**Kick-off: pneumatic radial two-jaw gripper**

Our dealers supply builders of loading cells. Their customers back the arm away from a part before the gripper can leave it. They want an air gripper whose two jaws swing fully aside, so nothing stands in front of the open body.

**Grip**
- Both jaws move together, each through 90° from parallel, with at least 50 mm between them when closed.
- Parts weigh up to 3.2 kg, held in shaped fingers, centred up to 100 mm from the jaw hinges.
- At 6 bar each jaw gives 17.5 Nm when parallel. Each bears 400 N along its length. Play is 0.1° at most.
- If air fails, empty jaws close and a held part stays held in any attitude.

**Air and surroundings**
- Filtered air, 4 to 8 bar, from an outside five-way valve.
- At 6 bar it opens in 0.37 s and closes in 0.27 s, without outside flow controls.
- 5 to 60 °C, dry, with dust and some chips.

**Size**
- Closed: 100 × 55 × 190 mm. Open span: 220 mm. Mass: 2 kg.

**Interfaces**
- Machine: two 12 mm centring sleeves with M8 screws, 62 mm apart, on front or base; or M6 screws put through from the rear into a front plate.
- Fingers: two such sleeves with M8 screws, 20 mm apart.
- Air: G1/8 at the side, or through our front adapter plate. Its holes lie 28 mm off centre, 19.6 and 47.2 mm below the sleeve line.
- Standard slot-8 proximity switches.

**Business**
- 1,000 a year. Works cost is at most €260, with tooling written off in the first year.
- Dealers stock one version and change seals with hand tools and a small arbor press. Nothing may fly out when they open it.
- We have CNC mills, lathes, grinders and assembly benches. Suppliers offer castings, extrusions, sheet metal, mouldings, springs, heat treatment and coatings.

**Design reasoning**

**What the brief comes down to**

The hard demand is 35 Nm for both jaws in a body 55 mm deep. The 3.2 kg part adds little: if it rests on one jaw, it opens it with 3.2 × 9.81 × 0.1 = 3.1 Nm. The worst load comes when one jaw meets a fixed part first at 8 bar and takes the whole piston force.

**Getting the torque from a small bore**

1. **One piston drives both jaws.** This couples them and needs one set of seals. The bore is 40 mm and the rod 12 mm. Closing at 6 bar gives 0.6 × 1,144 mm² = 686 N.

2. **Slotted levers, not racks.** A rack turning a jaw 90° in the same 28.45 mm has a pinion radius of 18 mm. Even without friction, 35 Nm would then need a 63 mm bore, which is deeper than the gripper may be. Keeping the 40 mm bore would need pinions of 42 mm radius, too large for the width. A slot can give its leverage where the part is gripped.

3. **The slot passes beside the pivot.** Each roller sits 12 mm inboard of its pivot and 19 mm below it when the jaws are parallel. The slot slopes 70° and misses the pivot by 4.8 mm. The arm is 22 / cos 70° = 64 mm. A slot aimed at the pivot would give 42 mm, and (686 + 140 N of spring) × 42 mm is just under 35 Nm before friction.
   - With 64 mm, each jaw gets 826 N × 64 mm / 2 = 26.4 Nm before friction. I estimate 21 Nm after it.
   - A 32 mm bore would give 17.8 Nm before friction, which leaves nothing to lose.
   - The price is a narrow strong range. The arm is 43 mm with the jaws 5° open and about 12 mm in mid-swing, so fingers must meet the part with the jaws near parallel.

**Carrying the lever forces**

4. **Rollers in hardened slots.** At 8 bar with springs, each roller presses with (915 + 140) / 2 / cos 70° = 1.54 kN. On its 12 mm track that is about 1,090 MPa of contact, so aluminium jaws are out. The jaws are 16MnCr5, case-hardened and ground; the rollers are 100Cr6. The slots are straight and open-ended, so a wheel can grind them and the jaws slide on at assembly.

5. **A driver on two guide pins.** A forked 42CrMo4 driver carries both rollers. If one jaw takes all the force, the sideways push is 1,055 N × tan 70° = 2.9 kN, too much to leave to the rod. Two 8 mm dowels take it, pressed into the dividing wall and held by the cover. One runs in a bush, the other in an eye 0.3 mm longer than wide. Heating by 40 °C changes their 29 mm distance by about 0.013 mm more than the steel driver's, so the driver cannot bind.

6. **Hinges in double shear.** Each jaw turns on an 8 mm pin between cheeks 16 mm thick. Gripping close to the hinge with one jaw loaded puts about 5 kN on the pin, or 50 MPa in shear.

7. **Play is bought by sorting.** At 22 mm from the pivot, 0.1° is only 0.038 mm. Pivot, roller bore, slot and guide bush each get 0.008 mm, by gauging and pairing in 0.002 mm grades. One ordinary 0.04 mm fit would use the whole allowance.

**Closing without air, and opening safely**

8. **Two nested springs above the piston.** They give 140 N closed and 237 N open. At the grip that is 140 N × 64 mm = 9 Nm against the part's 3.1 Nm. Air at 4 bar gives 503 N, so it still opens the jaws. The springs are of opposite hands, so their coils cannot mesh.

9. **The springs stay captive.** Rod, bush, springs and piston form one cartridge. The rod's 14.5 mm collar cannot pass the bush's 12 mm bore. The piston seal can be changed with the cartridge whole; the rod seal needs it parted under a press. Undone without one, a 20 mm piston screw would leave the rod after 12 mm, and the springs, still pushing with about 86 N, would shoot the piston out. The screw is therefore 50 mm long and engages 42 mm of thread, while the springs are slack after 39.1 mm; even a spring 2 mm too long goes slack first. It is threaded to the head, as a standard screw of this length has only 24 mm of thread.

10. **Soft stops and built-in jets.** Rubber washers end both strokes, so the slots are not hammered. A 1.2 mm jet in each air way times the stroke.

**One body for every mounting**

11. **The housing is one milled aluminium piece.** Steel would screen the piston magnet from the switches. An extrusion would have to be as wide as the 90.3 mm head and then be milled down to the 80 mm body, and a casting would still need every bore and face cut. At 1,000 a year with tooling written off at once, bar stock wins. The seal runs directly on the anodised bore, which saves a liner.

12. **Two sets of ports.** Side and front ports join inside; the front pair leaves plugged, 0.2 mm below the mounting face.

**Making**

- Housing, cover: milled 6061-T6, anodised. All fits allow for the coating. One cutter finishes both cheeks in one set-up.
- Jaws: milled soft, case-hardened at hub and lever, then ground.
- Driver: milled from quenched and tempered bar, with bush seat and eye bored in one set-up.
- Pivot pins, rollers: turned, hardened, ground, sorted.
- Rod: turned 42CrMo4, tapped 47 mm deep for the piston screw, ground, hard-chromed. Rod bush: turned phosphor bronze.
- Piston, base cap: turned 6061-T6, anodised.
- Springs: coiled, ends ground. Buffers: die-cut NBR.
- Bought: dowels, sintered bushes, seals, O-rings, magnet halves, retaining ring, jets, screws and plugs.

There is no wiring inside. Switch leads leave along the T-slots toward the base.

**Assembly**

1. Press in the guide pins; stretch the closing buffers over them.
2. Build the cartridge on the bench and push it in from below.
3. Fit rollers and drive pins to the driver, slide it down the guide pins and tighten its screw.
4. Slide each jaw's slot over its roller; fit and lock the pivot pins.
5. Fit base cap, retaining ring, jets and gallery plug.
6. Grease the head; fit cover and plugs.

For service, the base cap comes out first, then the cover. Slackening the driver screw then lets the collar settle on the rod bush within the screw's thread, so the springs are never loose.

**Check against the brief**

| Target | Verdict |
|---|---|
| 90° each, together; clear front | met: the opening stop is first touched at 90°; open jaws stay below the cover's top |
| 50 mm between jaws | met: 57.7 mm parallel, 54 mm at the tips when empty jaws reach their stop |
| 17.5 Nm per jaw | to be tested; estimate 21 Nm |
| 400 N along a jaw | to be tested; the hinge pin sees about 50 MPa in shear with all loads |
| 0.1° play | to be tested; estimate 0.09° |
| 3.2 kg held without air | met at rest with the jaws near parallel: 9 Nm of spring torque against 3.1 Nm |
| Empty jaws close without air | to be tested with fingers |
| 4 to 8 bar | to be tested, with a proof test at 1.5 × 8 = 12 bar, jaws empty; at 4 bar 503 N opens against 237 N of spring |
| 0.37 s and 0.27 s | to be tested; estimates 0.35 s and 0.25 s before the valve's delay, which has only 0.02 s left; if it takes more, the jets must be wider |
| Closed size, open span | met: 90.3 × 50 × 172.6 mm of 100 × 55 × 190 mm; 194 mm of 220 mm |
| 2 kg | met: 1.77 kg |
| 5 to 60 °C, dust, chips | to be tested |
| Interfaces | sizes met: sleeves 62 and 20 mm apart, front air holes 28 mm off centre, 19.6 and 47.2 mm below the sleeve line; a front plate must end below the head, which stands 0.5 mm proud of the body from 7.8 mm above that line. Our adapter plate's drawing must be checked for this, and the plate relieved if it reaches higher |
| Seal service | met: the piston seal with the cartridge whole, the rod seal with the press; the piston screw still holds when the springs are slack |
| €260 | not costed; bar stock, the unlined bore and bought dowels serve it, but machining times and suppliers' prices must be added up before release |

**Weak spots**

- Selective assembly costs time and ties spare pins and rollers to grades.
- The rod's M6 thread for the piston screw is nearly eight diameters deep and slow to tap.
- One jaw taking all the force at 8 bar bends its closing prong to about 520 MPa, presses its sintered bushes to about 40 MPa and raises the roller's contact to about 1,540 MPa. This stays open: before release, the prong's fatigue strength at the slot's end, the case's contact limit and the bush maker's load limit must be set against these figures. If they fall short, the prong must be thicker, with a longer track on the roller, or the bushes solid bronze.
- In mid-swing the springs give only 205 N × 12 mm = 2.5 Nm for both jaws before friction, so heavy fingers may stall. Two of 0.5 kg, centred 80 mm from the hinges, need at most 2 × 0.5 × 9.81 × 0.08 = 0.8 Nm; before release, tests without air must set the heaviest allowed, and the manual must state it.
- The head is greased and screened, not sealed.

**Next**

1. Set the heaviest fingers by test. Release waits for this.
2. Pass the 12 bar test before any gripper is sold.
3. Before release, set the one-jaw loads against their limits, add up the works cost and check the adapter plate's drawing.

design.py (build123d, millimetres) builds the pieces and their assembly, and ends with product, the parts list, where each made piece names the folder of its shop programs. Its other words: bodies: what moves as one, the first standing still; joins: how the copies of a body hold; joints: a tree, each at 0 in the pose drawn; flexible: thin and springy; stops: copies that meet at the end of a range; loops: pins that close a linkage; springs: their two ends; order: each copy with the way it comes from, and how far; show: about six seconds of the product at work; stands: false if it is held, hung or bolted down; mounted: what a wall, door or bench holds; along: threaded on before the wire is fixed; yearly: how many are made in a year; spec: the ratings, loads, sizes and flows of such a product; drives: what moves each axis; tools: tool points with their payload; tolerances: datums, sizes and fits that matter, by piece. Part 1 of 2:

FILE: design.py
"""Pneumatic radial gripper, size 40, with closing spring.

A piston lifts a forked driver along two guide pins. Its two rollers run in slots in the jaws' levers and swing each jaw
through 90 degrees. The slots pass beside the pivots and are steep at the grip, where the leverage is wanted.
Rod, rod bush, springs and piston are one cartridge, which keeps its springs captive when it is out of the housing.
"""
from math import acos, asin, atan2, cos, degrees, hypot, pi, radians, sin, sqrt, tan

from build123d import *


EDGE = 0.3                      # broken edges and small lead-ins
LEAD = 0.5                      # larger lead-ins
RING_LEAD, SEAL_LEAD = 30, 15   # degrees, of the cones that lead in the O-rings and the piston seal
PLAY = 0.008                    # of pivot, roller, slot and guide bush, each gauged and paired in grades of 0.002: 0.09 degrees at a jaw, rated 0.1
DRILL_POINT = 140
G18 = 9.728                     # G1/8 pipe thread to ISO 228
PITCH = {3: 0.5, 4: 0.7, 5: 0.8, 6: 1.0, 8: 1.25, G18: 0.907}
CORE = {3: 2.5, 4: 3.3, 5: 4.2, 6: 5.0, 8: 6.8, G18: 8.8}
SCREW_RELIEF = 4                # the threads for cap screws begin this far down, so that each screw stretches over 1.3 diameters or more

# Housing: body and head
BODY_W, BODY_D, BODY_H = 80, 49, 83.8
HEAD_W, HEAD_FLAT, HEAD_D, HEAD_TOP = 90.3, 81.4, 50, 132
HEAD_CORNER = 1
BODY_EDGE_END = 2               # the body's broken edges run out this far below the head
WINDOW_W, WINDOW_Z = 18, 98.5
CHEEK_PLACE = 0.02              # plus or minus, after anodising; one cutter finishes both cheeks in the set-up that bores the guide pins' holes
PIVOT_D, PIVOT_X, PIVOT_Z = 8, 33.5, 109
GREASE_M, GREASE_X, GREASE_Z = 5, 5.5, 108
GREASE_THREAD, GREASE_PLUG_L = 5.5, 4       # they open beside the guide pins

# Housing: mounting faces, for ZBH-12 centring sleeves and M8 or M6 screws
SEAT_D, SEAT_DEPTH = 12, 2.6
MOUNT_M, MOUNT_X, MOUNT_Z = 8, 31, 76
MOUNT_THREAD = 16
REAR_BORE_D, REAR_BORE_DEPTH = 11, 6.4
BASE_THREAD, BASE_DRILL = 16, 20        # two more mounting threads in the base
BRACKET_M, BRACKET_X, BRACKET_ZS = 3, 23.5, (64.5, 72.5)
BRACKET_THREAD, BRACKET_DRILL = 6, 8

# Housing: T-slots for slot 8 proximity switches
SENSOR_X, SENSOR_END, SENSOR_W, SENSOR_DEPTH = 16, 80.2, 5.3, 5
SENSOR_INNER_W, SENSOR_LIP = 6.5, 1.5

# Housing: air ways
FRONT_PORT_X, LOWER_PORT_Z, FRONT_PORT_Z = 28, 28.8, 56.4
SIDE_PORT_Y, SIDE_PORT_Z = 5, 64
PORT_THREAD, FRONT_PORT_DRILL, SIDE_PORT_DRILL = 9.5, 11, 14
AIR_D, SLANT_D, SLANT_ANGLE = 4, 3, 18
GALLERY_M, GALLERY_Y, GALLERY_THREAD, GALLERY_DRILL = 5, -10, 7.5, 18   # shut by a set screw with sealant
FEED_D, FEED_Z, FEED_ANGLE = 2, 9, 30                           # opens in the throat, where no seal touches it
JET_M, JET_L, JET_BORE = 4, 4, 1.2                              # one for each chamber, set with sealant; they time the stroke
JET_X, JET_Z, JET_THREAD = 25, 19, 5.2                          # where each jet's head lies, and the thread beyond it

# Housing: cylinder and dividing wall
BORE_D, BORE_TOP = 40, 76
RUN_OUT_D, ROOF_Z = 39.5, 80.2
THROAT_D, THROAT_TOP = 41.3, 10.3               # takes the cap's O-ring, and is wider than the free piston seal
CAP_SEAT_D, CAP_SEAT_DEPTH = 42, 4.2
CLIP_GROOVE_D, CLIP_Z, CLIP_GROOVE_W = 44.5, 1.75, 1.85     # groove's diameter and width to DIN 472
GLAND_D, GLAND_MOUTH_D = 18, 19.2

# Housing: pockets of the head
WALL_W, WALL_TOP = 22, 88
FORK_POCKET_L, FORK_POCKET_W, FORK_POCKET_Z, POCKET_R = 56, 34, 82.2, 6.5
LEVER_POCKET_L, LEVER_POCKET_W, LEVER_POCKET_Z, LEVER_POCKET_R = 75, 17, 84, 5.2
EAR_POCKET_D = 14

# Guide pins of the driver: pressed into the dividing wall and held by the cover, which they locate.
# The driver runs on one in a bush and on the other in an oblong eye, so that neither scatter nor heat in their distance can bind it.
GUIDE_PIN_D, GUIDE_PIN_L, GUIDE_Y = 8.01, 55, 14.5          # 8 m6 dowels
GUIDE_HOLE_D, GUIDE_HOLE_DEPTH = GUIDE_PIN_D - 0.03, 6.3
GUIDE_SOCKET_D, GUIDE_SOCKET_DEPTH = 8.02, 5.2              # in the cover
OBLONG_W, OBLONG_RUN = GUIDE_PIN_D + 0.01, 0.3              # greased; it is that much longer than wide, toward the bush

# Oil-filled sintered bushes of pivots and guide, sized by a mandrel once they are pressed in
BEARING_SEAT_D, PIVOT_BUSH_L, GUIDE_BUSH_L = 10, 8, 10
BEARING_D = BEARING_SEAT_D + 0.03

# Cover
COVER_T, NOTCH_X, NOTCH_W = 8, 22, 18.4
NOTCH_R = 1.1                   # the cutter's radius in the notches' corners
SCREW_M, SCREW_Y, SCREW_BORE_D, SCREW_BORE_DEPTH = 5, 18.7, 9.5, 5.1
SCREW_L, SCREW_CLEAR, SCREW_THREAD, SCREW_DRILL = 16, 5.5, 14.5, 17     # set with threadlocker
TOP_PLUG_M = 6
TOP_PLUG_L, PLUG_L = 5, 5                               # plugs and lock screws are all set with threadlocker
RECESS_D, RECESS_DEPTH = 12, 2.2                        # room for the driver screw with the jaws open

# Jaw, measured from its pivot; the finger face takes ZBH-12 sleeves and M8 screws
JAW_W = WINDOW_W - 0.05                         # runs greased between the anodised cheeks
ARM_OUT, ARM_T, ARM_TOP, ARM_STEP = 11.65, 16.3, 63.6, 25.5
HUB_R, JAW_FILLET = 10, 4.5
FINGER_M, FINGER_ZS = 8, (35, 55)
FINGER_SEAT_R = 0.5                             # against quench cracks, under the sleeve's chamfer
LOBE_R = 25                                     # fills the cover's notch in its whole width through the swing
LEVER_R, LEVER_ROOT, LEVER_TIP = 26, 10, 6.7    # root and tip from the slot's middle
PRONG_T, RELIEF_R = 13, 0.5                     # the closing prong is thinned to dip below the window's floor
SLOT_W, SLOT_ANGLE, SLOT_START = 8, 70, 10.6
CLOSING_LEAD, OPENING_LEAD = 0.7, 0.2           # at the slot's mouth; the shorter opening flank carries the roller up to the closed stop
SWING = 90

# Pivot pin
PIN_D = PIVOT_D - PLAY
PULL_M = 4
PULL_THREAD, PULL_DRILL = 8, 11
LOCK_GROOVE_D, LOCK_GROOVE_W = 7, 5.4

# Driver, measured from its pins
DRIVE_PIN_D = 5.01                              # a 5 m6 dowel
DRIVE_PIN_X, DRIVE_PIN_DROP = 21.5, 19          # the drop is below the pivots, with the jaws parallel
EYE_D = DRIVE_PIN_D - 0.03
DRIVER_W, FORK_W, WEB_T, EYE_R = 28, 18.6, 14, 5    # the forks take the jaws in their whole width
BRIDGE_W, BRIDGE_UNDER, BRIDGE_TOP, ARCH_W = 17, 1.8, 12.8, 29
EAR_R, EAR_FILLET, DRIVER_FILLET = 6.5, 4.2, 6.5    # the ears run on the guide pins
COLLAR_SLOT_W, DRIVER_FLOOR = 15.5, 4           # the rod finds its own place in this slot before its screw is tightened

# Roller; its ends are eased, so that it bears in the middle of the slot
ROLLER_D, ROLLER_BORE_D, ROLLER_L = SLOT_W - PLAY, DRIVE_PIN_D + PLAY, FORK_W - 0.4
ROLLER_TRACK, ROLLER_END_D = 12, 7.4

# Piston rod; its collar keeps the cartridge together, and has flats to hold it by
ROD_FIT = 12
ROD_D, ROD_L = ROD_FIT - 0.04, 73.8             # over the chrome
COLLAR_D, COLLAR_H, COLLAR_FLATS = 14.5, 3, 13
NECK_D, NECK_W, NECK_R = 11.4, 1.8, 0.6         # run-out for the grinding wheel
ROD_SCREW_M, ROD_SCREW_L, ROD_THREAD, ROD_DRILL = 6, 20, 18, 21     # class 12.9 with threadlocker: 8 Nm in the piston, 14 in the driver
PISTON_SCREW_L, PISTON_THREAD, PISTON_DRILL = 50, 47, 49    # at the piston's end: undone, this screw holds the piston until the springs are slack
ROD_SCREW_CLEAR, ROD_SCREW_BORE_D = 6.6, 10.5
ROD_TAPER_L = 1.5                               # leads the rod through its seals

# Rod bush, measured from the cylinder's roof; it slips into the dividing wall, and the springs hold it there
BUSH_D, BUSH_L, BUSH_FLANGE_D, BUSH_FLANGE_T, BUSH_DROP = GLAND_D - 0.06, 7.5, 38, 1.2, 18
BUSH_RING, BUSH_GROOVE_D, BUSH_RING_Z = (15, 1.5), 15.6, 4
ROD_SEAL_D, ROD_SEAL_H, ROD_SEAL_GROOVE_W = 18, 4, 4.5
BUSH_LIP_D, BUSH_LIP_T = 16.5, 1.2              # the rod seal snaps in behind this lip, and can be hooked out
RING_GROOVE_W = 2                               # for every O-ring

# Piston, measured from its underside; the rod guides it
PISTON_D, LAND, RIB, TOP_LAND = 39.5, 0.8, 1, 1.2
MAGNET_ID, MAGNET_OD, MAGNET_H, MAGNET_GROOVE_W = 33, 39, 2, 2.1
SEAL_ROOT_D, SEAL_GROOVE_W, PISTON_SEAL_H = 32, 3.2, 3
SEAL_SQUEEZE = 0.5                              # 11% of the piston seal, 14% of the rod seal
HUB_D, PISTON_H = 24, 21.25                     # the hubs of piston and rod bush meet on the buffer
PISTON_BORE_DEPTH, ROD_SEAT = 6.5, 10.5
ROD_RING, ROD_RING_GROOVE_D, ROD_RING_Z = (12, 1.5), 14.4, 16

# Two springs, one inside the other and of opposite hands: together 140 N closed and 237 N open.
# The stroke works them between 380 and 680 MPa, which the wire endures without peening. Their ends are closed and ground.
SPRING_WIRE, SPRING_OD, SPRING_COILS, SPRING_FREE = 2.8, 38, 6.75, 101
INNER_WIRE, INNER_OD, INNER_COILS, INNER_FREE = 2.2, 31, 8, 101
OUTER_PILOT_D, OUTER_PILOT_H, INNER_PILOT_D, INNER_PILOT_H = 32.1, 1.2, 26.3, 2.5   # on piston and rod bush alike

# Base cap, retaining ring and buffers; the piston never touches the cap
CAP_D, CAP_T, CAP_BOSS_D, CAP_BOSS_H = THROAT_D - 0.1, 4.3, 26, 2.5
CAP_FLANGE_D, CAP_FLANGE_T = CAP_SEAT_D - 0.1, 0.4                      # lets the cap sink clear of the ring's groove
CAP_RING, CAP_GROOVE_D, CAP_RING_Z = (38, 1.5), 38.9, 2.5   # passes the ring groove untouched
CLIP_T, CLIP_B, CLIP_LUG = 1.75, 4.1, 5.9
BUFFER_OD, BUFFER_ID, BUFFER_T = 22, 11.6, 2    # stretched over the rod
CLOSING_BUFFER_OD, CLOSING_BUFFER_ID = 13, 7.7  # stretched over the guide pins

# Port plug with a parallel G1/8 thread; sealant sets it just below the mounting face
PORT_PLUG_KEY = 5
PORT_PLUG_L, PORT_PLUG_SUNK = 7, 0.2


def cone_length(wide, narrow, angle):
    return (wide - narrow) / 2 / tan(radians(angle))


# Places that follow from the sizes, with the jaws parallel
CRANK = PIVOT_X - DRIVE_PIN_X
SLOT_OFFSET = CRANK * sin(radians(SLOT_ANGLE)) - DRIVE_PIN_DROP * cos(radians(SLOT_ANGLE))
DRIVE_PIN_Z = PIVOT_Z - DRIVE_PIN_DROP
COLLAR_SEAT = BRIDGE_UNDER + COLLAR_H
DRIVER_SCREW_SEAT = COLLAR_SEAT + DRIVER_FLOOR
ROD_Z = DRIVE_PIN_Z + COLLAR_SEAT - ROD_L
PISTON_Z = ROD_Z - ROD_SEAT
MAGNET_Z = LAND + MAGNET_GROOVE_W / 2
SEAL_Z = LAND + MAGNET_GROOVE_W + RIB + SEAL_GROOVE_W / 2
PISTON_RIM = SEAL_Z + SEAL_GROOVE_W / 2 + TOP_LAND
ROD_SEAL_TOP = BUSH_LIP_T + ROD_SEAL_GROOVE_W - BUSH_DROP
CAP_Z = CLIP_Z + CLIP_T
CAP_CONE_L = cone_length(CAP_SEAT_D, THROAT_D, RING_LEAD)
SEAL_CONE_L = cone_length(THROAT_D, BORE_D, SEAL_LEAD)
GLAND_CONE_L = cone_length(GLAND_MOUTH_D, GLAND_D, RING_LEAD)
SPRING_Z = PISTON_Z + PISTON_RIM
SPRING_L = ROOF_Z - BUSH_FLANGE_T - SPRING_Z
INNER_Z, INNER_L = SPRING_Z + OUTER_PILOT_H, SPRING_L - 2 * OUTER_PILOT_H
COVER_TOP = HEAD_TOP + COVER_T
GALLERY_R = hypot(FRONT_PORT_X, GALLERY_Y)
OVERTRAVEL = DRIVE_PIN_Z + BRIDGE_UNDER - (WALL_TOP + BUFFER_T)
OPENING = ROOF_Z - BUSH_DROP - (PISTON_Z + PISTON_H + BUFFER_T)
PAST_PARALLEL = degrees(atan2(DRIVE_PIN_DROP + OVERTRAVEL, CRANK) + asin(SLOT_OFFSET / hypot(DRIVE_PIN_DROP + OVERTRAVEL, CRANK))) - SLOT_ANGLE

SIDES = (1, -1)
ON_FLOOR, HANGING = (Align.CENTER, Align.CENTER, Align.MIN), (Align.CENTER, Align.CENTER, Align.MAX)
SCREW_SPOTS = [(sx * PIVOT_X, sy * SCREW_Y) for sy in (-1, 1) for sx in SIDES]
GUIDE_SPOTS = [(0, s * GUIDE_Y) for s in SIDES]
BUSH_SPOT, OBLONG_SPOT = GUIDE_SPOTS
PISTON_GROOVES = [(SEAL_ROOT_D, SEAL_Z, SEAL_GROOVE_W), (MAGNET_ID, MAGNET_Z, MAGNET_GROOVE_W)]


def facing(point, normal):
    """A place whose z axis points out of the face at that point."""
    return Plane(origin=point, z_dir=normal).location


def tapped(size, thread, drill):
    """A tapped hole at each current location, with its core drilled on to a point."""
    r = CORE[size] / 2
    Hole(size / 2, thread)
    Hole(r, drill)
    with Locations((0, 0, -drill)):
        Cone(0, r, r / tan(radians(DRILL_POINT / 2)), align=HANGING, mode=Mode.SUBTRACT)


def reamed(d, depth, lead=EDGE):
    """A hole for a fit at each current location, with its lead-in."""
    CounterSinkHole(d / 2, d / 2 + lead, depth, counter_sink_angle=90)


def section(*points):
    """Half the section of a round piece, from (diameter, z) corners."""
    with BuildSketch(Plane.XZ) as half:
        Polygon(*[(d / 2, z) for d, z in points], align=None)
    return half.sketch


def groove(root, middle, width):
    """Cuts an outside groove round the z axis."""
    low, high = middle - width / 2, middle + width / 2
    revolve(section((root, low), (2 * root, low), (2 * root, high), (root, high)), Axis.Z, mode=Mode.SUBTRACT)


def spring_seats(rim_d, length):
    """Corners of the seats and pilots of both springs, from the outer one's seat at 0 to the end of the hub."""
    step = OUTER_PILOT_H + INNER_PILOT_H
    return [(rim_d, 0), (OUTER_PILOT_D, 0), (OUTER_PILOT_D, OUTER_PILOT_H - EDGE), (OUTER_PILOT_D - 2 * EDGE, OUTER_PILOT_H),
            (INNER_PILOT_D, OUTER_PILOT_H), (INNER_PILOT_D, step - LEAD), (INNER_PILOT_D - 2 * LEAD, step), (HUB_D, step),
            (HUB_D, length - EDGE), (HUB_D - 2 * EDGE, length)]


def slanted_way():
    """Start and direction of the drilling from the upper front port to the upper side port."""
    way = Vector(0, cos(radians(SLANT_ANGLE)), sin(radians(SLANT_ANGLE)))
    length = (SIDE_PORT_Y + BODY_D / 2 - FRONT_PORT_DRILL) / way.Y
    return Vector(FRONT_PORT_X, SIDE_PORT_Y, SIDE_PORT_Z) - way * length, way, length


def feed_way():
    """Start and direction of the drilling from the throat of the bore up to the gallery."""
    out = Vector(FRONT_PORT_X, GALLERY_Y, 0) / GALLERY_R
    way = out * cos(radians(FEED_ANGLE)) + Vector(0, 0, sin(radians(FEED_ANGLE)))
    return out * THROAT_D / 2 + Vector(0, 0, FEED_Z), way, (GALLERY_R - THROAT_D / 2) / cos(radians(FEED_ANGLE))


def head_outline():
    """Plan of head and cover: two flats and two convex ends."""
    x, y = HEAD_FLAT / 2, HEAD_D / 2
    with BuildSketch() as plan:
        with BuildLine():
            for s in SIDES:
                ThreePointArc((s * x, -s * y), (s * HEAD_W / 2, 0), (s * x, s * y))
                Line((s * x, s * y), (-s * x, s * y))
        make_face()
        fillet(plan.vertices(), HEAD_CORNER)
    return plan.sketch


def pocket_outline():
    """Plan of the driver's pocket, with a bay for each of its ears."""
    with BuildSketch() as plan:
        RectangleRounded(FORK_POCKET_L, FORK_POCKET_W, POCKET_R)
        with Locations(*GUIDE_SPOTS):
            Circle(EAR_POCKET_D / 2)
    return plan.sketch


def make_housing():
    front, rear, end = -BODY_D / 2, BODY_D / 2, BODY_W / 2
    with BuildPart() as housing:
        Box(BODY_W, BODY_D, BODY_H - BODY_EDGE_END, align=ON_FLOOR)
        chamfer(housing.edges().filter_by(Axis.Z) + housing.edges().group_by(Axis.Z)[0], EDGE)
        with Locations((0, 0, BODY_H)):
            Box(BODY_W, BODY_D, BODY_EDGE_END, align=HANGING)
        extrude(Plane.XY.offset(BODY_H) * head_outline(), HEAD_TOP - BODY_H, dir=(0, 0, 1))

        # Jaw window, and the pockets in which driver and levers move
        with Locations((0, 0, WINDOW_Z)):
            Box(2 * HEAD_W, WINDOW_W, HEAD_TOP, align=ON_FLOOR, mode=Mode.SUBTRACT)
        chamfer([e for e in housing.edges(Select.LAST) if abs(e.center().X) > HEAD_FLAT / 2 and WINDOW_Z - EDGE < e.center().Z < HEAD_TOP - EDGE], EDGE)
        extrude(Plane.XY.offset(WALL_TOP) * pocket_outline(), HEAD_TOP, dir=(0, 0, 1), mode=Mode.SUBTRACT)
        chamfer(housing.edges().group_by(Axis.Z)[-1], EDGE)
        for length, width, floor, r in ((FORK_POCKET_L, FORK_POCKET_W, FORK_POCKET_Z, POCKET_R), (LEVER_POCKET_L, LEVER_POCKET_W, LEVER_POCKET_Z, LEVER_POCKET_R)):
            with BuildSketch(Plane.XY.offset(floor)):
                with GridLocations((length + WALL_W) / 2, 0, 2, 1):
                    RectangleRounded((length - WALL_W) / 2, width, r)
            extrude(amount=WINDOW_Z - floor, mode=Mode.SUBTRACT)
        with Locations(*[(x, y, WALL_TOP) for x, y in GUIDE_SPOTS]):
            reamed(GUIDE_HOLE_D, GUIDE_HOLE_DEPTH)

        # Cylinder: cap seat with its ring groove, throat, bore and the seat of the rod bush, each with its lead-in
        revolve(section(
            (0, 0), (CAP_SEAT_D + 2 * LEAD, 0), (CAP_SEAT_D, LEAD), (CAP_SEAT_D, CLIP_Z), (CLIP_GROOVE_D, CLIP_Z),
            (CLIP_GROOVE_D, CLIP_Z + CLIP_GROOVE_W), (CAP_SEAT_D, CLIP_Z + CLIP_GROOVE_W), (CAP_SEAT_D, CAP_SEAT_DEPTH),
            (THROAT_D, CAP_SEAT_DEPTH + CAP_CONE_L), (THROAT_D, THROAT_TOP), (BORE_D, THROAT_TOP + SEAL_CONE_L), (BORE_D, BORE_TOP),
            (RUN_OUT_D, BORE_TOP), (RUN_OUT_D, ROOF_Z), (GLAND_MOUTH_D, ROOF_Z), (GLAND_D, ROOF_Z + GLAND_CONE_L),
            (GLAND_D, WALL_TOP), (0, WALL_TOP)), Axis.Z, mode=Mode.SUBTRACT)

        # Sensor slots, pivot holes and grease holes on both wide faces
        for s in SIDES:
            face = Plane(origin=(0, s * rear, 0), x_dir=(-s, 0, 0), z_dir=(0, s, 0))
            for width, start in ((SENSOR_W, 0), (SENSOR_INNER_W, SENSOR_LIP)):
                with BuildSketch(face.offset(-start)):
                    with GridLocations(2 * SENSOR_X, 0, 2, 1):
                        SlotCenterToCenter(2 * SENSOR_END, width, rotation=90)
                extrude(amount=start - SENSOR_DEPTH, mode=Mode.SUBTRACT)
            with Locations(*[facing((k * PIVOT_X, s * HEAD_D / 2, PIVOT_Z), (0, s, 0)) for k in SIDES]):
                reamed(PIVOT_D, HEAD_D / 2)
            with Locations(*[facing((k * GREASE_X, s * HEAD_D / 2, GREASE_Z), (0, s, 0)) for k in SIDES]):
                tapped(GREASE_M, GREASE_THREAD, HEAD_D / 2)

        # Mounting holes: front, rear and base
        with Locations(*[facing((k * MOUNT_X, front, MOUNT_Z), (0, -1, 0)) for k in SIDES]):
            reamed(SEAT_D, SEAT_DEPTH)
            tapped(MOUNT_M, MOUNT_THREAD, BODY_D)
        with Locations(*[facing((k * MOUNT_X, rear, MOUNT_Z), (0, 1, 0)) for k in SIDES]):
            Hole(REAR_BORE_D / 2, REAR_BORE_DEPTH)
        with Locations(*[facing((k * BRACKET_X, rear, z), (0, 1, 0)) for k in SIDES for z in BRACKET_ZS]):
            tapped(BRACKET_M, BRACKET_THREAD, BRACKET_DRILL)
        with Locations(*[facing((k * MOUNT_X, 0, 0), (0, 0, -1)) for k in SIDES]):
            reamed(SEAT_D, SEAT_DEPTH)
            tapped(MOUNT_M, BASE_THREAD, BASE_DRILL)

        # Ports; the upper pair feed the spring chamber and close the jaws, the lower pair open them
        with Locations(*[facing((FRONT_PORT_X, front, z), (0, -1, 0)) for z in (LOWER_PORT_Z, FRONT_PORT_Z)]):
            tapped(G18, PORT_THREAD, FRONT_PORT_DRILL)
        with Locations(*[facing((end, SIDE_PORT_Y, z), (1, 0, 0)) for z in (LOWER_PORT_Z, SIDE_PORT_Z)]):
            tapped(G18, PORT_THREAD, SIDE_PORT_DRILL)
        with Locations(facing((end, SIDE_PORT_Y, SIDE_PORT_Z), (1, 0, 0))):
            tapped(JET_M, end - JET_X + JET_THREAD, end - BORE_D / 4)
        with Locations(facing((FRONT_PORT_X, front, LOWER_PORT_Z), (0, -1, 0))):
            Hole(AIR_D / 2, SIDE_PORT_Y - front)
        with Locations(facing((FRONT_PORT_X, GALLERY_Y, 0), (0, 0, -1))):
            tapped(GALLERY_M, GALLERY_THREAD, GALLERY_DRILL)
            tapped(JET_M, JET_Z + JET_THREAD, LOWER_PORT_Z)
        for d, (start, way, length) in ((SLANT_D, slanted_way()), (FEED_D, feed_way())):
            with Locations(facing(start - way * d, -way)):
                Cylinder(d / 2, length + d, align=HANGING, mode=Mode.SUBTRACT)

        # Cover screws; the rear threads run on to the pivots and take their lock screws
        with Locations(*[(x, y, HEAD_TOP) for x, y in SCREW_SPOTS if y < 0]):
            tapped(SCREW_M, SCREW_THREAD, SCREW_DRILL)
        with Locations(*[(x, y, HEAD_TOP) for x, y in SCREW_SPOTS if y > 0]):
            Hole(SCREW_M / 2, HEAD_TOP - PIVOT_Z)
        with Locations(*[(x, y, HEAD_TOP) for x, y in SCREW_SPOTS]):
            Hole(SCREW_CLEAR / 2, SCREW_RELIEF)
    return housing.part


def cover_outline():
    with BuildSketch() as plan:
        add(head_outline())
        with GridLocations(2 * NOTCH_X + HEAD_W, 0, 2, 1):
            RectangleRounded(HEAD_W, NOTCH_W, NOTCH_R, mode=Mode.SUBTRACT)
    return plan.sketch


def make_cover():
    with BuildPart() as cover:
        extrude(cover_outline(), COVER_T, dir=(0, 0, 1))
        chamfer(cover.edges().group_by(Axis.Z)[0] + cover.edges().group_by(Axis.Z)[-1], EDGE)
        with Locations(*[(x, y, COVER_T) for x, y in SCREW_SPOTS]):
            CounterBoreHole(SCREW_CLEAR / 2, SCREW_BORE_D / 2, SCREW_BORE_DEPTH)
        Hole(TOP_PLUG_M / 2)
        Cylinder(RECESS_D / 2, RECESS_DEPTH, align=ON_FLOOR, mode=Mode.SUBTRACT)
        with Locations(*[facing((x, y, 0), (0, 0, -1)) for x, y in GUIDE_SPOTS]):
            reamed(GUIDE_SOCKET_D, GUIDE_SOCKET_DEPTH, LEAD)
    return cover.part


def on_lever(along, across):
    """A point of the jaw's side view: along the slot from the pivot, and across from the slot's middle toward the closing flank."""
    return Vector(-along, SLOT_OFFSET - across).rotate(Axis.Z, SLOT_ANGLE)


def on_circle(r, across):
    """How far along the slot a line at that distance from its middle meets a circle about the pivot."""
    return sqrt(r ** 2 - (across - SLOT_OFFSET) ** 2)


def corners(sketch, *points):
    return [sketch.vertices().sort_by_distance(p)[0] for p in points]


def jaw_outline():
    """Side view of the jaw without its slot: arm, hub, lever and lobe."""
    inner = ARM_OUT - ARM_T
    scoop = ARM_STEP - sqrt(JAW_FILLET ** 2 - (JAW_FILLET - ARM_OUT + HUB_R) ** 2)
    root, *tips = (on_lever(on_circle(r, across), across) for r, across in ((HUB_R, LEVER_ROOT), (LEVER_R, LEVER_TIP), (LEVER_R, -LEVER_TIP)))
    blend = (tips[1] * LOBE_R / LEVER_R).rotate(Axis.Z, -degrees(acos(LOBE_R / LEVER_R)))
    neck = Vector(inner, sqrt(LOBE_R ** 2 - inner ** 2))
    with BuildSketch() as side:
        with BuildLine():
            Polyline(neck, (inner, ARM_TOP), (ARM_OUT, ARM_TOP), (ARM_OUT, ARM_STEP))
            RadiusArc((ARM_OUT, ARM_STEP), (HUB_R, scoop), -JAW_FILLET)
            Line((HUB_R, scoop), (HUB_R, 0))
            RadiusArc((HUB_R, 0), root, HUB_R)
            Line(root, tips[0])
            RadiusArc(*tips, LEVER_R)
            Line(tips[1], blend)
            RadiusArc(blend, neck, LOBE_R)
        make_face()
        fillet(corners(side, root, neck), JAW_FILLET)
        chamfer(side.vertices().group_by(Axis.Y)[-1], EDGE)
    return side.sketch


def slot_flank(side, stock=0.0):
    """Corners of one flank of the slot, from its round end out past the lead-in at its mouth."""
    lead = CLOSING_LEAD if side > 0 else OPENING_LEAD
    half, mouth = SLOT_W / 2 - stock, on_circle(LEVER_R, side * SLOT_W / 2) - lead - stock
    return [on_lever(SLOT_START, side * half), on_lever(mouth, side * half), on_lever(mouth + 2, side * (half + 2))]


def slot_outline():
    closing, opening = (slot_flank(s) for s in SIDES)
    with BuildSketch() as side:
        with BuildLine():
            Polyline(*closing, on_lever(2 * LEVER_R, 0), *opening[::-1])
            ThreePointArc(opening[0], on_lever(SLOT_START - SLOT_W / 2, 0), closing[0])
        make_face()
    return side.sketch


def relief_outline():
    """Where the closing prong is thinned on both sides."""
    far = 1.5 * LEVER_R
    with BuildSketch() as side:
        Polygon(on_lever(0, 0), on_lever(far, 0), on_lever(far, far), on_lever(0, far), align=None)
        Circle(HUB_R, mode=Mode.SUBTRACT)
    return side.sketch


def make_jaw():
    with BuildPart() as jaw:
        extrude(Plane.XZ * jaw_outline(), JAW_W / 2, both=True)
        chamfer(jaw.edges().group_by(Axis.Y)[0] + jaw.edges().group_by(Axis.Y)[-1], EDGE)
        for s in SIDES:
            relief = extrude(Plane.XZ.offset(s * PRONG_T / 2) * relief_outline(), JAW_W, dir=(0, -s, 0), mode=Mode.PRIVATE)
            root = relief.edges().group_by(Axis.Y)[-1 if s > 0 else 0].filter_by(GeomType.CIRCLE)
            add(relief.fillet(RELIEF_R, root), mode=Mode.SUBTRACT)
        extrude(Plane.XZ * slot_outline(), JAW_W, both=True, mode=Mode.SUBTRACT)
        with Locations(*[facing((0, s * JAW_W / 2, 0), (0, s, 0)) for s in SIDES]):
            reamed(BEARING_SEAT_D, JAW_W)
        with Locations(*[facing((ARM_OUT, 0, z), (1, 0, 0)) for z in FINGER_ZS]):
            reamed(SEAT_D, SEAT_DEPTH)
            fillet(jaw.edges(Select.LAST).filter_by(GeomType.CIRCLE).group_by(Axis.X)[0], FINGER_SEAT_R)
            Hole(FINGER_M / 2, ARM_T)
    return jaw.part


def make_pivot_pin():
    """Front end at z = 0; the rear end has a thread to pull it by, and a groove for the lock screw."""
    near, far = (HEAD_D / 2 + SCREW_Y + s * LOCK_GROOVE_W / 2 for s in (-1, 1))
    with BuildPart() as pin:
        revolve(section(
            (0, 0), (PIN_D - 2 * EDGE, 0), (PIN_D, EDGE), (PIN_D, near), (LOCK_GROOVE_D, near), (LOCK_GROOVE_D, far),
            (PIN_D, far), (PIN_D, HEAD_D - EDGE), (PIN_D - 2 * EDGE, HEAD_D), (0, HEAD_D)), Axis.Z)
        with Locations((0, 0, HEAD_D)):
            tapped(PULL_M, PULL_THREAD, PULL_DRILL)
    return pin.part


def driver_outline():
    """Side view of the driver: a bridge over the dividing wall, with an eye at each end."""
    def touch(point, hand):
        reach = Vector(point) - Vector(DRIVE_PIN_X, 0)
        return Vector(DRIVE_PIN_X, 0) + (reach.normalized() * EYE_R).rotate(Axis.Z, hand * degrees(acos(EYE_R / reach.length)))

    shoulder, groin = (BRIDGE_W / 2, BRIDGE_TOP), (ARCH_W / 2, BRIDGE_UNDER)
    with BuildSketch() as side:
        with BuildLine():
            Polyline((0, BRIDGE_TOP), shoulder, touch(shoulder, -1))
            ThreePointArc(touch(shoulder, -1), (DRIVE_PIN_X + EYE_R, 0), touch(groin, 1))
            Polyline(touch(groin, 1), groin, (0, BRIDGE_UNDER))
            mirror(about=Plane.YZ)
        make_face()
        fillet(corners(side, *[(s * x, z) for x, z in (shoulder, groin) for s in SIDES]), DRIVER_FILLET)
    return side.sketch


def driver_plan():
    """Plan of the driver before its forks are cut: one block, with an ear on each long side."""
    with BuildSketch() as plan:
        Rectangle(2 * (DRIVE_PIN_X + EYE_R + LEAD), DRIVER_W)
        with Locations(*GUIDE_SPOTS):
            Circle(EAR_R)
        fillet([v for v in plan.vertices() if abs(v.X) < DRIVE_PIN_X and abs(abs(v.Y) - DRIVER_W / 2) < 0.01], EAR_FILLET)
    return plan.sketch


def make_driver():
    with BuildPart() as driver:
        extrude(Plane.XZ * driver_outline(), DRIVER_W, both=True)
        extrude(driver_plan(), 2 * BRIDGE_TOP, both=True, mode=Mode.INTERSECT)
        with GridLocations(WEB_T + 2 * DRIVE_PIN_X, 0, 2, 1):
            Box(2 * DRIVE_PIN_X, FORK_W, 4 * BRIDGE_TOP, mode=Mode.SUBTRACT)
        with Locations((0, 0, COLLAR_SEAT)):
            Box(2 * WEB_T, COLLAR_SLOT_W, BRIDGE_TOP, align=HANGING, mode=Mode.SUBTRACT)
        with Locations(*[facing((k * DRIVE_PIN_X, s * DRIVER_W / 2, 0), (0, s, 0)) for k in SIDES for s in SIDES]):
            reamed(EYE_D, DRIVER_W / 2)
        with Locations((*BUSH_SPOT, BRIDGE_TOP)):
            reamed(BEARING_SEAT_D, BRIDGE_TOP)
        with BuildSketch():
            with Locations(OBLONG_SPOT):
                SlotCenterToCenter(OBLONG_RUN, OBLONG_W, rotation=90)
        extrude(amount=BRIDGE_TOP, mode=Mode.SUBTRACT)
        chamfer(driver.edges(Select.LAST).group_by(Axis.Z)[-1], EDGE)
        with Locations((0, 0, BRIDGE_TOP)):
            CounterBoreHole(ROD_SCREW_CLEAR / 2, ROD_SCREW_BORE_D / 2, BRIDGE_TOP - DRIVER_SCREW_SEAT)
    return driver.part


def make_roller():
    """The middle of the track is z = 0."""
    half = [(ROLLER_D, ROLLER_TRACK / 2), (ROLLER_END_D, ROLLER_L / 2), (ROLLER_BORE_D + 2 * EDGE, ROLLER_L / 2), (ROLLER_BORE_D, ROLLER_L / 2 - EDGE)]
    with BuildPart() as roller:
        revolve(section(*half, *[(d, -z) for d, z in half[::-1]]), Axis.Z)
    return roller.part


def make_piston_rod():
    shoulder = ROD_L - COLLAR_H
    with BuildPart() as rod:
        revolve(section(
            (0, 0), (ROD_D - 2 * LEAD, 0), (ROD_D, ROD_TAPER_L), (ROD_D, shoulder - NECK_W - NECK_R), (NECK_D, shoulder - NECK_W), (NECK_D, shoulder),
            (COLLAR_D, shoulder), (COLLAR_D, ROD_L - EDGE), (COLLAR_D - 2 * EDGE, ROD_L), (0, ROD_L)), Axis.Z)
        fillet([e for e in rod.edges().filter_by(GeomType.CIRCLE) if abs(2 * e.radius - NECK_D) < 0.01], NECK_R)
        with Locations(*[(s * (COLLAR_FLATS + COLLAR_D) / 2, 0, ROD_L) for s in SIDES]):
            Box(COLLAR_D, COLLAR_D, 4 * COLLAR_H, mode=Mode.SUBTRACT)
        for z, way, depth, drill in ((0, -1, PISTON_THREAD, PISTON_DRILL), (ROD_L, 1, ROD_THREAD, ROD_DRILL)):
            with Locations(facing((0, 0, z), (0, 0, way))):
                tapped(ROD_SCREW_M, depth, drill)
                Hole(ROD_SCREW_CLEAR / 2, SCREW_RELIEF)
    return rod.part


def make_rod_bush():
    """The flange's seating face is z = 0. The springs bear under the flange, and the hub stops the piston when the jaws are open."""
    lip = BUSH_LIP_T - BUSH_DROP
    with BuildPart() as bush:
        revolve(section(
            *[(d, -BUSH_FLANGE_T - z) for d, z in spring_seats(BUSH_FLANGE_D, BUSH_DROP - BUSH_FLANGE_T)],
            (BUSH_LIP_D + 2 * EDGE, -BUSH_DROP), (BUSH_LIP_D, EDGE - BUSH_DROP), (BUSH_LIP_D, lip), (ROD_SEAL_D, lip), (ROD_SEAL_D, ROD_SEAL_TOP),
            (ROD_FIT, ROD_SEAL_TOP), (ROD_FIT, BUSH_L - EDGE), (ROD_FIT + 2 * EDGE, BUSH_L),
            (BUSH_D - 2 * LEAD, BUSH_L), (BUSH_D, BUSH_L - LEAD), (BUSH_D, 0), (BUSH_FLANGE_D, 0)), Axis.Z)
        groove(BUSH_GROOVE_D, BUSH_RING_Z, RING_GROOVE_W)
    return bush.part


def make_piston():
    with BuildPart() as piston:
        revolve(section(
            (0, 0), (PISTON_D - 2 * EDGE, 0), (PISTON_D, EDGE),
            *[(d, PISTON_RIM + z) for d, z in spring_seats(PISTON_D, PISTON_H - PISTON_RIM)], (0, PISTON_H)), Axis.Z)
        for sizes in PISTON_GROOVES:
            groove(*sizes)
        with Locations((0, 0, PISTON_H)):
            reamed(ROD_FIT, PISTON_H - ROD_SEAT, LEAD)
        with Locations((0, 0, ROD_RING_Z)):
            Cylinder(ROD_RING_GROOVE_D / 2, RING_GROOVE_W, mode=Mode.SUBTRACT)
        with Locations(facing((0, 0, 0), (0, 0, -1))):
            CounterBoreHole(ROD_SCREW_CLEAR / 2, ROD_SCREW_BORE_D / 2, PISTON_BORE_DEPTH)
    return piston.part


def make_base_cap():
    """The face that bears on the retaining ring is z = 0; the cone above the flange stops the cap on its way in."""
    with BuildPart() as cap:
        revolve(section(
            (0, -CAP_BOSS_H), (CAP_BOSS_D - 2 * EDGE, -CAP_BOSS_H), (CAP_BOSS_D, EDGE - CAP_BOSS_H), (CAP_BOSS_D, 0),
            (CAP_FLANGE_D, 0), (CAP_FLANGE_D, CAP_FLANGE_T), (CAP_D, CAP_FLANGE_T + CAP_CONE_L),
            (CAP_D, CAP_T - EDGE), (CAP_D - 2 * EDGE, CAP_T), (0, CAP_T)), Axis.Z)
        groove(CAP_GROOVE_D, CAP_RING_Z, RING_GROOVE_W)
    return cap.part


def ring(inner, outer, height, arc=360):
    with BuildPart() as part:
        revolve(section((inner, 0), (outer, 0), (outer, height), (inner, height)), Axis.Z, arc)
    return part.part


def make_closing_spring():
    return ring(SPRING_OD - 2 * SPRING_WIRE, SPRING_OD, SPRING_L)


def make_inner_spring():
    return ring(INNER_OD - 2 * INNER_WIRE, INNER_OD, INNER_L)


def make_buffer():
    return ring(BUFFER_ID, BUFFER_OD, BUFFER_T)


def make_closing_buffer():
    return ring(CLOSING_BUFFER_ID, CLOSING_BUFFER_OD, BUFFER_T)


# Bought parts

def make_magnet_half():
    return ring(MAGNET_ID + 0.1, MAGNET_OD, MAGNET_H, 178)


def make_plain_bush(bore, length):
    with BuildPart() as bush:
        add(ring(bore, BEARING_D, length))
        chamfer(bush.edges().filter_by(GeomType.CIRCLE), EDGE)
    return bush.part


def make_piston_seal():
    """A double-acting compact seal, drawn free: a foot in the groove, a waist, and a narrow crown that stands over the bore."""
    h, root = PISTON_SEAL_H / 2, SEAL_ROOT_D / 2
    with BuildPart() as seal:
        with BuildSketch(Plane.XZ):
            with Locations((root, 0)):
                RectangleRounded(h, 2 * h, h / 3, align=(Align.MIN, Align.CENTER))
                Rectangle(2 * h, h, align=(Align.MIN, Align.CENTER))
            with Locations((BORE_D / 2 + SEAL_SQUEEZE, 0)):
                RegularPolygon(h, 4, align=(Align.MAX, Align.CENTER))
        revolve(axis=Axis.Z)
    return seal.part


def make_rod_seal():
    """A U-ring, drawn free, with its lips down toward the pressure."""
    lip, mean = SEAL_SQUEEZE, (ROD_FIT + ROD_SEAL_D) / 2
    with BuildPart() as seal:
        revolve(section(
            (ROD_FIT + 0.4, ROD_SEAL_H), (ROD_FIT - lip, 0.6), (ROD_FIT + 0.6, 0), (mean - 1.2, 0), (mean, ROD_SEAL_H / 2), (mean + 1.2, 0),
            (ROD_SEAL_D - 0.6, 0), (ROD_SEAL_D + lip, 0.6), (ROD_SEAL_D - 0.4, ROD_SEAL_H)), Axis.Z)
    return seal.part


def make_o_ring(bore, cord):
    with BuildPart() as o_ring:
        Torus((bore + cord) / 2, cord / 2)
    return o_ring.part


def make_retaining_ring():
    lug = CAP_SEAT_D / 2 - CLIP_LUG / 2
    with BuildPart() as clip:
        with BuildSketch():
            Circle(CLIP_GROOVE_D / 2)
            with Locations((0, -CLIP_B / 5)):
                Circle(CLIP_GROOVE_D / 2 - CLIP_B * 4 / 5, mode=Mode.SUBTRACT)
            with PolarLocations(lug, 2, 245, 50, endpoint=True):
                Circle(CLIP_LUG / 2)
                Circle(1.25, mode=Mode.SUBTRACT)
            Polygon((0, 0), (-lug / 2, -CLIP_GROOVE_D * 0.8), (lug / 2, -CLIP_GROOVE_D * 0.8), align=None, mode=Mode.SUBTRACT)
        extrude(amount=CLIP_T)
    return clip.part


def hex_socket(top, key, depth):
    with BuildSketch(Plane.XY.offset(top)) as socket:
        RegularPolygon(key / 2, 6, major_radius=False)
    return extrude(socket.sketch, -depth, mode=Mode.PRIVATE)


def make_cap_screw(size, length):
    head, key = {5: (8.5, 4), 6: (10, 5)}[size]
    with BuildPart() as screw:
        revolve(section((0, -length), (size - 1.2, -length), (size, 0.6 - length), (size, 0), (head, 0), (head, 0.9 * size), (0.9 * head, size), (0, size)), Axis.Z)
        add(hex_socket(size, key, 0.55 * size), mode=Mode.SUBTRACT)
    return screw.part


def make_set_screw(size, length, key):
    with BuildPart() as screw:
        revolve(section((0, -length), (size - 1.2, -length), (size, 0.6 - length), (size, -EDGE), (size - 2 * EDGE, 0), (0, 0)), Axis.Z)
        add(hex_socket(0, key, 0.8 * key), mode=Mode.SUBTRACT)
    return screw.part


def make_throttle_jet():
    with BuildPart() as jet:
        add(make_set_screw(JET_M, JET_L, JET_M / 2))
        Hole(JET_BORE / 2)
    return jet.part


def make_dowel(d, length):
    with BuildPart() as dowel:
        Cylinder(d / 2, length, align=ON_FLOOR)
        chamfer(dowel.edges().filter_by(GeomType.CIRCLE), d / 10)
    return dowel.part

if __name__ == "__main__":
    jaw, pivot_pin, roller, closing_buffer, magnet = make_jaw(), make_pivot_pin(), make_roller(), make_closing_buffer(), make_magnet_half()
    cover_screw, rod_screw = make_cap_screw(SCREW_M, SCREW_L), make_cap_screw(ROD_SCREW_M, ROD_SCREW_L)
    set_screw, grease_plug = make_set_screw(SCREW_M, PLUG_L, SCREW_M / 2), make_set_screw(GREASE_M, GREASE_PLUG_L, GREASE_M / 2)
    port_plug, jet = make_set_screw(G18, PORT_PLUG_L, PORT_PLUG_KEY), make_throttle_jet()
    guide_pin, drive_pin = make_dowel(GUIDE_PIN_D, GUIDE_PIN_L), make_dowel(DRIVE_PIN_D, DRIVER_W)
    pivot_bush, guide_bush = make_plain_bush(PIVOT_D, PIVOT_BUSH_L), make_plain_bush(GUIDE_PIN_D + PLAY, GUIDE_BUSH_L)
    to_rear, to_front, down = Rot(-90, 0, 0), Rot(90, 0, 0), Rot(180, 0, 0)
    assembly = Compound(children=[
        Location((0, 0, 0)) * make_housing(),  # Housing-1
        Location((0, 0, HEAD_TOP)) * make_cover(),  # Cover-1
        Location((PIVOT_X, 0, PIVOT_Z)) * jaw,  # Jaw-1
        Location((-PIVOT_X, 0, PIVOT_Z), (0, 0, 180)) * jaw,  # Jaw-2
        *[Pos(k * PIVOT_X, s * (JAW_W / 2 - EDGE), PIVOT_Z) * turn * pivot_bush for k in SIDES for s, turn in ((-1, to_rear), (1, to_front))],  # Pivot bush
        *[Pos(s * PIVOT_X, -HEAD_D / 2, PIVOT_Z) * to_rear * pivot_pin for s in SIDES],  # Pivot pin
        *[Pos(s * PIVOT_X, SCREW_Y, PIVOT_Z + LOCK_GROOVE_D / 2 + PLUG_L) * set_screw for s in SIDES],  # Pivot lock screw
        Location((0, 0, DRIVE_PIN_Z)) * make_driver(),  # Driver-1
        *[Pos(s * DRIVE_PIN_X, -DRIVER_W / 2, DRIVE_PIN_Z) * to_rear * drive_pin for s in SIDES],  # Drive pin
        *[Pos(s * DRIVE_PIN_X, 0, DRIVE_PIN_Z) * to_rear * roller for s in SIDES],  # Roller
        Location((*BUSH_SPOT, DRIVE_PIN_Z + BRIDGE_UNDER)) * guide_bush,  # Guide bush-1
        *[Pos(x, y, WALL_TOP - GUIDE_HOLE_DEPTH) * guide_pin for x, y in GUIDE_SPOTS],  # Guide pin
        *[Pos(x, y, WALL_TOP) * closing_buffer for x, y in GUIDE_SPOTS],  # Closing buffer
        Location((0, 0, DRIVE_PIN_Z + DRIVER_SCREW_SEAT)) * rod_screw,  # Driver screw-1
        Location((0, 0, ROD_Z)) * make_piston_rod(),  # Piston rod-1
        Location((0, 0, ROOF_Z)) * make_rod_bush(),  # Rod bush-1
        Location((0, 0, ROOF_Z + BUSH_RING_Z)) * make_o_ring(*BUSH_RING),  # Bush O-ring-1
        Location((0, 0, ROOF_Z + ROD_SEAL_TOP - ROD_SEAL_H)) * make_rod_seal(),  # Rod seal-1
        Location((0, 0, PISTON_Z)) * make_piston(),  # Piston-1
        Location((0, 0, PISTON_Z + SEAL_Z)) * make_piston_seal(),  # Piston seal-1
        *[Pos(0, 0, PISTON_Z + MAGNET_Z - MAGNET_H / 2) * Rot(0, 0, turn) * magnet for turn in (1, 181)],  # Magnet half
        Location((0, 0, PISTON_Z + ROD_RING_Z)) * make_o_ring(*ROD_RING),  # Piston O-ring-1
        Pos(0, 0, PISTON_Z + PISTON_BORE_DEPTH) * down * make_cap_screw(ROD_SCREW_M, PISTON_SCREW_L),  # Piston screw-1
        Location((0, 0, SPRING_Z)) * make_closing_spring(),  # Closing spring-1
        Location((0, 0, INNER_Z)) * make_inner_spring(),  # Inner spring-1
        Location((0, 0, PISTON_Z + PISTON_H)) * make_buffer(),  # Buffer-1
        Location((0, 0, CAP_Z)) * make_base_cap(),  # Base cap-1
        Location((0, 0, CAP_Z + CAP_RING_Z)) * make_o_ring(*CAP_RING),  # Cap O-ring-1
        Location((0, 0, CLIP_Z)) * make_retaining_ring(),  # Retaining ring-1
        *[Pos(x, y, COVER_TOP - SCREW_BORE_DEPTH) * cover_screw for x, y in SCREW_SPOTS],  # Cover screw
        Location((0, 0, COVER_TOP)) * make_set_screw(TOP_PLUG_M, TOP_PLUG_L, TOP_PLUG_M / 2),  # Cover plug-1
        *[Pos(k * GREASE_X, s * HEAD_D / 2, GREASE_Z) * turn * Rot(0, 0, 90) * grease_plug for s, turn in ((-1, to_front), (1, to_rear)) for k in SIDES],  # Grease plug
        *[Pos(FRONT_PORT_X, PORT_PLUG_SUNK - BODY_D / 2, z) * to_front * port_plug for z in (LOWER_PORT_Z, FRONT_PORT_Z)],  # Port plug
        Pos(FRONT_PORT_X, GALLERY_Y, JET_Z) * down * jet,  # Throttle jet-1
        Location((JET_X, SIDE_PORT_Y, SIDE_PORT_Z), (0, 90, 0)) * jet,  # Throttle jet-2
        Pos(FRONT_PORT_X, GALLERY_Y, LEAD) * down * set_screw,  # Gallery plug-1
    ])


def copies(name, count):
    return [f"{name}-{n}" for n in range(1, count + 1)]


def thread(male, size, start, end):
    return [{"male": male, "d": size, "pitch": PITCH[size], "from": start, "to": end}]


def put(names, way, travel):
    return {"put": names, "from": way, "travel": travel}


ABOVE, BELOW, FRONT, REAR, RIGHT = [0, 0, 1], [0, 0, -1], [0, -1, 0], [0, 1, 0], [1, 0, 0]
SLOT_X, SLOT_Z = cos(radians(SLOT_ANGLE)), sin(radians(SLOT_ANGLE))
JAWS = (("right", 1, 1), ("left", -1, 2))
JAW_BUSHES = {1: copies("Pivot bush", 4)[:2], 2: copies("Pivot bush", 4)[2:]}
CLOSING_AREA = pi / 4 * (BORE_D ** 2 - ROD_FIT ** 2)
ALUMINIUM, SILVER = "aluminium 6061-T6", "#d6d7d6 anodised aluminium"

product = {
    "name": "Pneumatic radial gripper, size 40, with closing spring",
    "yearly": 1000,
    "pieces": {
        "Housing": {"folder": "housing", "material": ALUMINIUM, "finish": SILVER},
        "Cover": {"folder": "cover", "material": ALUMINIUM, "finish": SILVER},
        "Jaw": {"folder": "jaw", "material": "case-hardening steel 16MnCr5", "finish": "#bcbebc steel"},
        "Pivot pin": {"folder": "pivot_pin", "material": "case-hardening steel 16MnCr5", "finish": "steel"},
        "Driver": {"folder": "driver", "material": "alloy steel 42CrMo4", "finish": "blackened steel"},
        "Roller": {"folder": "roller", "material": "bearing steel 100Cr6", "finish": "steel"},
        "Piston rod": {"folder": "piston_rod", "material": "alloy steel 42CrMo4", "finish": "chrome"},
        "Rod bush": {"folder": "rod_bush", "material": "phosphor bronze", "finish": "bronze"},
        "Piston": {"folder": "piston", "material": ALUMINIUM, "finish": SILVER},
        "Base cap": {"folder": "base_cap", "material": ALUMINIUM, "finish": SILVER},
        "Closing spring": {"folder": "closing_spring", "material": "spring steel", "finish": "blackened steel"},
        "Inner spring": {"folder": "inner_spring", "material": "spring steel", "finish": "blackened steel"},
        "Buffer": {"folder": "buffer", "material": "rubber NBR", "finish": "black rubber"},
        "Closing buffer": {"folder": "closing_buffer", "material": "rubber NBR", "finish": "black rubber"},
        "Piston seal": {"bought": "double-acting pneumatic piston seal 40 x 32 x 3, polyurethane", "material": "TPU", "finish": "#2f6fb5 rubber", "grams": 1.5},
        "Rod seal": {"bought": "pneumatic rod seal, U-ring 12 x 18 x 4, polyurethane", "material": "TPU", "finish": "#2f6fb5 rubber", "grams": 0.6},
        "Pivot bush": {"bought": f"oil-filled sintered bronze plain bush 8 x 10 x {PIVOT_BUSH_L}", "material": "sintered bronze", "finish": "bronze", "grams": 1.5},
        "Guide bush": {"bought": f"oil-filled sintered bronze plain bush 8 x 10 x {GUIDE_BUSH_L}", "material": "sintered bronze", "finish": "bronze", "grams": 1.9},
        "Magnet half": {"bought": "bonded NdFeB magnet, half ring 39 x 33.1 x 2, axial field", "material": "bonded NdFeB", "finish": "dark grey plastic", "grams": 2},
        "Piston O-ring": {"bought": "ORING {}x{}".format(*ROD_RING), "material": "rubber NBR"},
        "Bush O-ring": {"bought": "ORING {}x{}".format(*BUSH_RING), "material": "rubber NBR"},
        "Cap O-ring": {"bought": "ORING {}x{}".format(*CAP_RING), "material": "rubber NBR"},
        "Retaining ring": {"bought": "DIN 472 circlip 42 x 1.75", "material": "spring steel", "finish": "blackened steel", "grams": 5.4, "flexible": True},
        "Drive pin": {"bought": f"ISO 8734 hardened dowel pin 5 m6 x {DRIVER_W}", "material": "bearing steel 100Cr6", "finish": "steel", "grams": 4.3},
        "Guide pin": {"bought": f"ISO 8734 hardened dowel pin 8 m6 x {GUIDE_PIN_L}", "material": "bearing steel 100Cr6", "finish": "steel", "grams": 21.5},
        "Cover screw": {"bought": f"ISO4762 M{SCREW_M}x{SCREW_L}", "finish": "zinc steel"},
        "Piston screw": {"bought": f"hexagon socket cap screw M{ROD_SCREW_M} x {PISTON_SCREW_L}, class 12.9, threaded to the head", "material": "steel", "finish": "blackened steel", "grams": 12,
                         "threads": thread(True, ROD_SCREW_M, [0, 0, 0], [0, 0, -PISTON_SCREW_L])},
        "Driver screw": {"bought": f"ISO4762 M{ROD_SCREW_M}x{ROD_SCREW_L}", "finish": "blackened steel"},
        "Pivot lock screw": {"bought": f"ISO4026 M{SCREW_M}x{PLUG_L}", "finish": "zinc steel"},
        "Grease plug": {"bought": f"ISO4026 M{GREASE_M}x{GREASE_PLUG_L}", "finish": "zinc steel"},
        "Gallery plug": {"bought": f"ISO4026 M{GALLERY_M}x{PLUG_L}", "finish": "zinc steel"},
        "Cover plug": {"bought": f"ISO4026 M{TOP_PLUG_M}x{TOP_PLUG_L}", "finish": "zinc steel"},
        "Throttle jet": {"bought": f"restrictor set screw M{JET_M} x {JET_L} with a {JET_BORE} orifice", "material": "brass C360", "finish": "brass", "grams": 0.3,
                         "threads": thread(True, JET_M, [0, 0, 0], [0, 0, -JET_L])},
        "Port plug": {"bought": f"headless plug G1/8 x {PORT_PLUG_L} with parallel thread and hexagon socket, coated with sealant", "material": "steel", "finish": "zinc steel", "grams": 2.9,
                      "threads": thread(True, G18, [0, 0, 0], [0, 0, -PORT_PLUG_L])},
    },
    "bodies": {
        "housing": ["Housing-1"],
        "piston": ["Piston-1", "Piston rod-1", "Driver-1", *copies("Drive pin", 2), "Guide bush-1", "Piston screw-1", "Driver screw-1",
                   "Piston seal-1", "Piston O-ring-1", *copies("Magnet half", 2), "Buffer-1",
                   "Closing spring-1", "Inner spring-1"],       # only their feet move with the piston; their heads are seated on the rod bush
        **{f"{hand} jaw": [f"Jaw-{n}", *JAW_BUSHES[n]] for hand, _, n in JAWS},
        **{f"{hand} roller": [f"Roller-{n}"] for hand, _, n in JAWS},
    },
    "joins": [
        *[[pin, "Driver-1", "press"] for pin in (*copies("Drive pin", 2), "Guide bush-1")],
        *[[pin, "Housing-1", "press"] for pin in copies("Guide pin", 2)],
        *[[bush, f"Jaw-{n}", "press"] for n, bushes in JAW_BUSHES.items() for bush in bushes],
        ["Retaining ring-1", "Housing-1", "snap"],
        *[[half, "Piston-1", "glue"] for half in copies("Magnet half", 2)],
        ["Buffer-1", "Piston rod-1", "press"],
        *[[f"Closing buffer-{n}", f"Guide pin-{n}", "press"] for n in (1, 2)],
    ],
    "joints": [
        {"name": "piston", "type": "slide", "on": "housing", "moves": "piston", "at": [0, 0, ROOF_Z], "axis": ABOVE, "range": [-OVERTRAVEL, OPENING]},
        *[{"name": f"{hand} jaw", "type": "hinge", "on": "housing", "moves": f"{hand} jaw", "at": [s * PIVOT_X, 0, PIVOT_Z], "axis": [0, s, 0],
           "range": [-PAST_PARALLEL, SWING]} for hand, s, _ in JAWS],
        *[{"name": f"{hand} roller", "type": "hinge", "on": "piston", "moves": f"{hand} roller", "at": [s * DRIVE_PIN_X, 0, DRIVE_PIN_Z], "axis": [0, s, 0]}
          for hand, s, _ in JAWS],
    ],
    "loops": [{"between": [f"{hand} jaw", f"{hand} roller"], "type": "slot", "at": [s * DRIVE_PIN_X, 0, DRIVE_PIN_Z], "axis": REAR,
               "along": [s * SLOT_X, 0, SLOT_Z]} for hand, s, _ in JAWS],
    "stops": [      # where the buffers are first touched; they give 0.1 to 0.5 more, and nothing else meets within 0.6
        {"joint": "piston", "at": -OVERTRAVEL, "between": ["Driver-1", "Closing buffer-1"]},
        {"joint": "piston", "at": OPENING, "between": ["Buffer-1", "Rod bush-1"]},
    ],
    "springs": [{"copy": name, "from": ["piston", [0, 0, foot]], "to": ["housing", [0, 0, foot + length]]}
                for name, foot, length in (("Closing spring-1", SPRING_Z, SPRING_L), ("Inner spring-1", INNER_Z, INNER_L))],
    # Supply: air at 4 to 8 bar from an outside 5/2 valve, to the two G1/8 side ports. There are no electrics inside:
    # the user's 24 V switches lie in the T-slots and sense the piston's magnet. Without air the springs close the jaws.
    # The piston's force is rated at 6 bar and peaks at 8; through the jets it opens in about 0.35 s and closes in 0.25,
    # before the valve's delay; the ratings are 0.37 and 0.27.
    # At the grip the slots give it an arm of 64 mm: after friction, 35 Nm for both jaws from the air and 7.5 Nm from the springs.
    # In mid-swing the arm is 12 mm.
    "drives": [{"joint": "piston", "by": ["Housing-1", "Piston-1"], "rated": round(0.6 * CLOSING_AREA), "peak": round(0.8 * CLOSING_AREA), "speed": round(OPENING / 0.27)}],
    "tools": [{"on": f"Jaw-{n}", "at": [s * (PIVOT_X + ARM_OUT), 0, PIVOT_Z + sum(FINGER_ZS) / 2], "payload_kg": 1.6} for _, s, n in JAWS],
    "order": [
        {"put": ["Housing-1"]},
        put(copies("Guide pin", 2), ABOVE, 55),
        put(copies("Closing buffer", 2), ABOVE, 55),
        {"group": "cartridge", "steps": [       # built with the collar down in a nest, so that all else drops on over the rod's taper
            {"put": ["Piston rod-1"]},
            {"group": "gland", "steps": [
                {"put": ["Rod bush-1"]},
                put(["Rod seal-1"], BELOW, 10),
                put(["Bush O-ring-1"], ABOVE, 8)]},
            put(["@gland"], BELOW, 70),
            put(["Buffer-1"], BELOW, 16),
            put(["Inner spring-1"], BELOW, 62),
            put(["Closing spring-1"], BELOW, 65),
            {"group": "piston", "steps": [
                {"put": ["Piston-1"]},
                put(["Piston seal-1"], BELOW, 12),
                put(["Magnet half-1"], REAR, 30),
                put(["Magnet half-2"], FRONT, 30),
                put(["Piston O-ring-1"], ABOVE, 12)]},
            put(["@piston"], BELOW, 50),
            put(["Piston screw-1"], BELOW, 60)]},
        put(["@cartridge"], BELOW, 100),
        {"group": "driver", "steps": [
            {"put": ["Driver-1"]},
            put(["Guide bush-1"], ABOVE, 15),
            put(copies("Roller", 2), BELOW, 12),
            put(copies("Drive pin", 2), FRONT, 32)]},
        put(["@driver"], ABOVE, 55),
        put(["Driver screw-1"], ABOVE, 60),     # its last two turns draw the collar off the rod bush, and the springs then pull the driver on its buffers
        *[step for hand, s, n in JAWS for step in (
            {"group": f"{hand} jaw", "steps": [
                {"put": [f"Jaw-{n}"]},
                put(JAW_BUSHES[n][:1], FRONT, 12),
                put(JAW_BUSHES[n][1:], REAR, 12)]},
            put([f"@{hand} jaw"], [s * SLOT_X, 0, SLOT_Z], 65))],
        put(copies("Pivot pin", 2), REAR, 55),
        put(copies("Pivot lock screw", 2), ABOVE, 25),
        {"group": "cap", "steps": [
            {"put": ["Base cap-1"]},
            put(["Cap O-ring-1"], ABOVE, 10)]},
        put(["@cap"], BELOW, 15),
        put(["Retaining ring-1"], BELOW, 10),
        put(["Throttle jet-1"], BELOW, 28),
        put(["Throttle jet-2"], RIGHT, 24),
        put(["Gallery plug-1"], BELOW, 12),
        put(["Cover-1"], ABOVE, 45),
        put([*copies("Cover screw", 4), "Cover plug-1"], ABOVE, 25),
        put(["Grease plug-1", "Grease plug-2", *copies("Port plug", 2)], FRONT, 12),
        put(["Grease plug-3", "Grease plug-4"], REAR, 12),
    ],
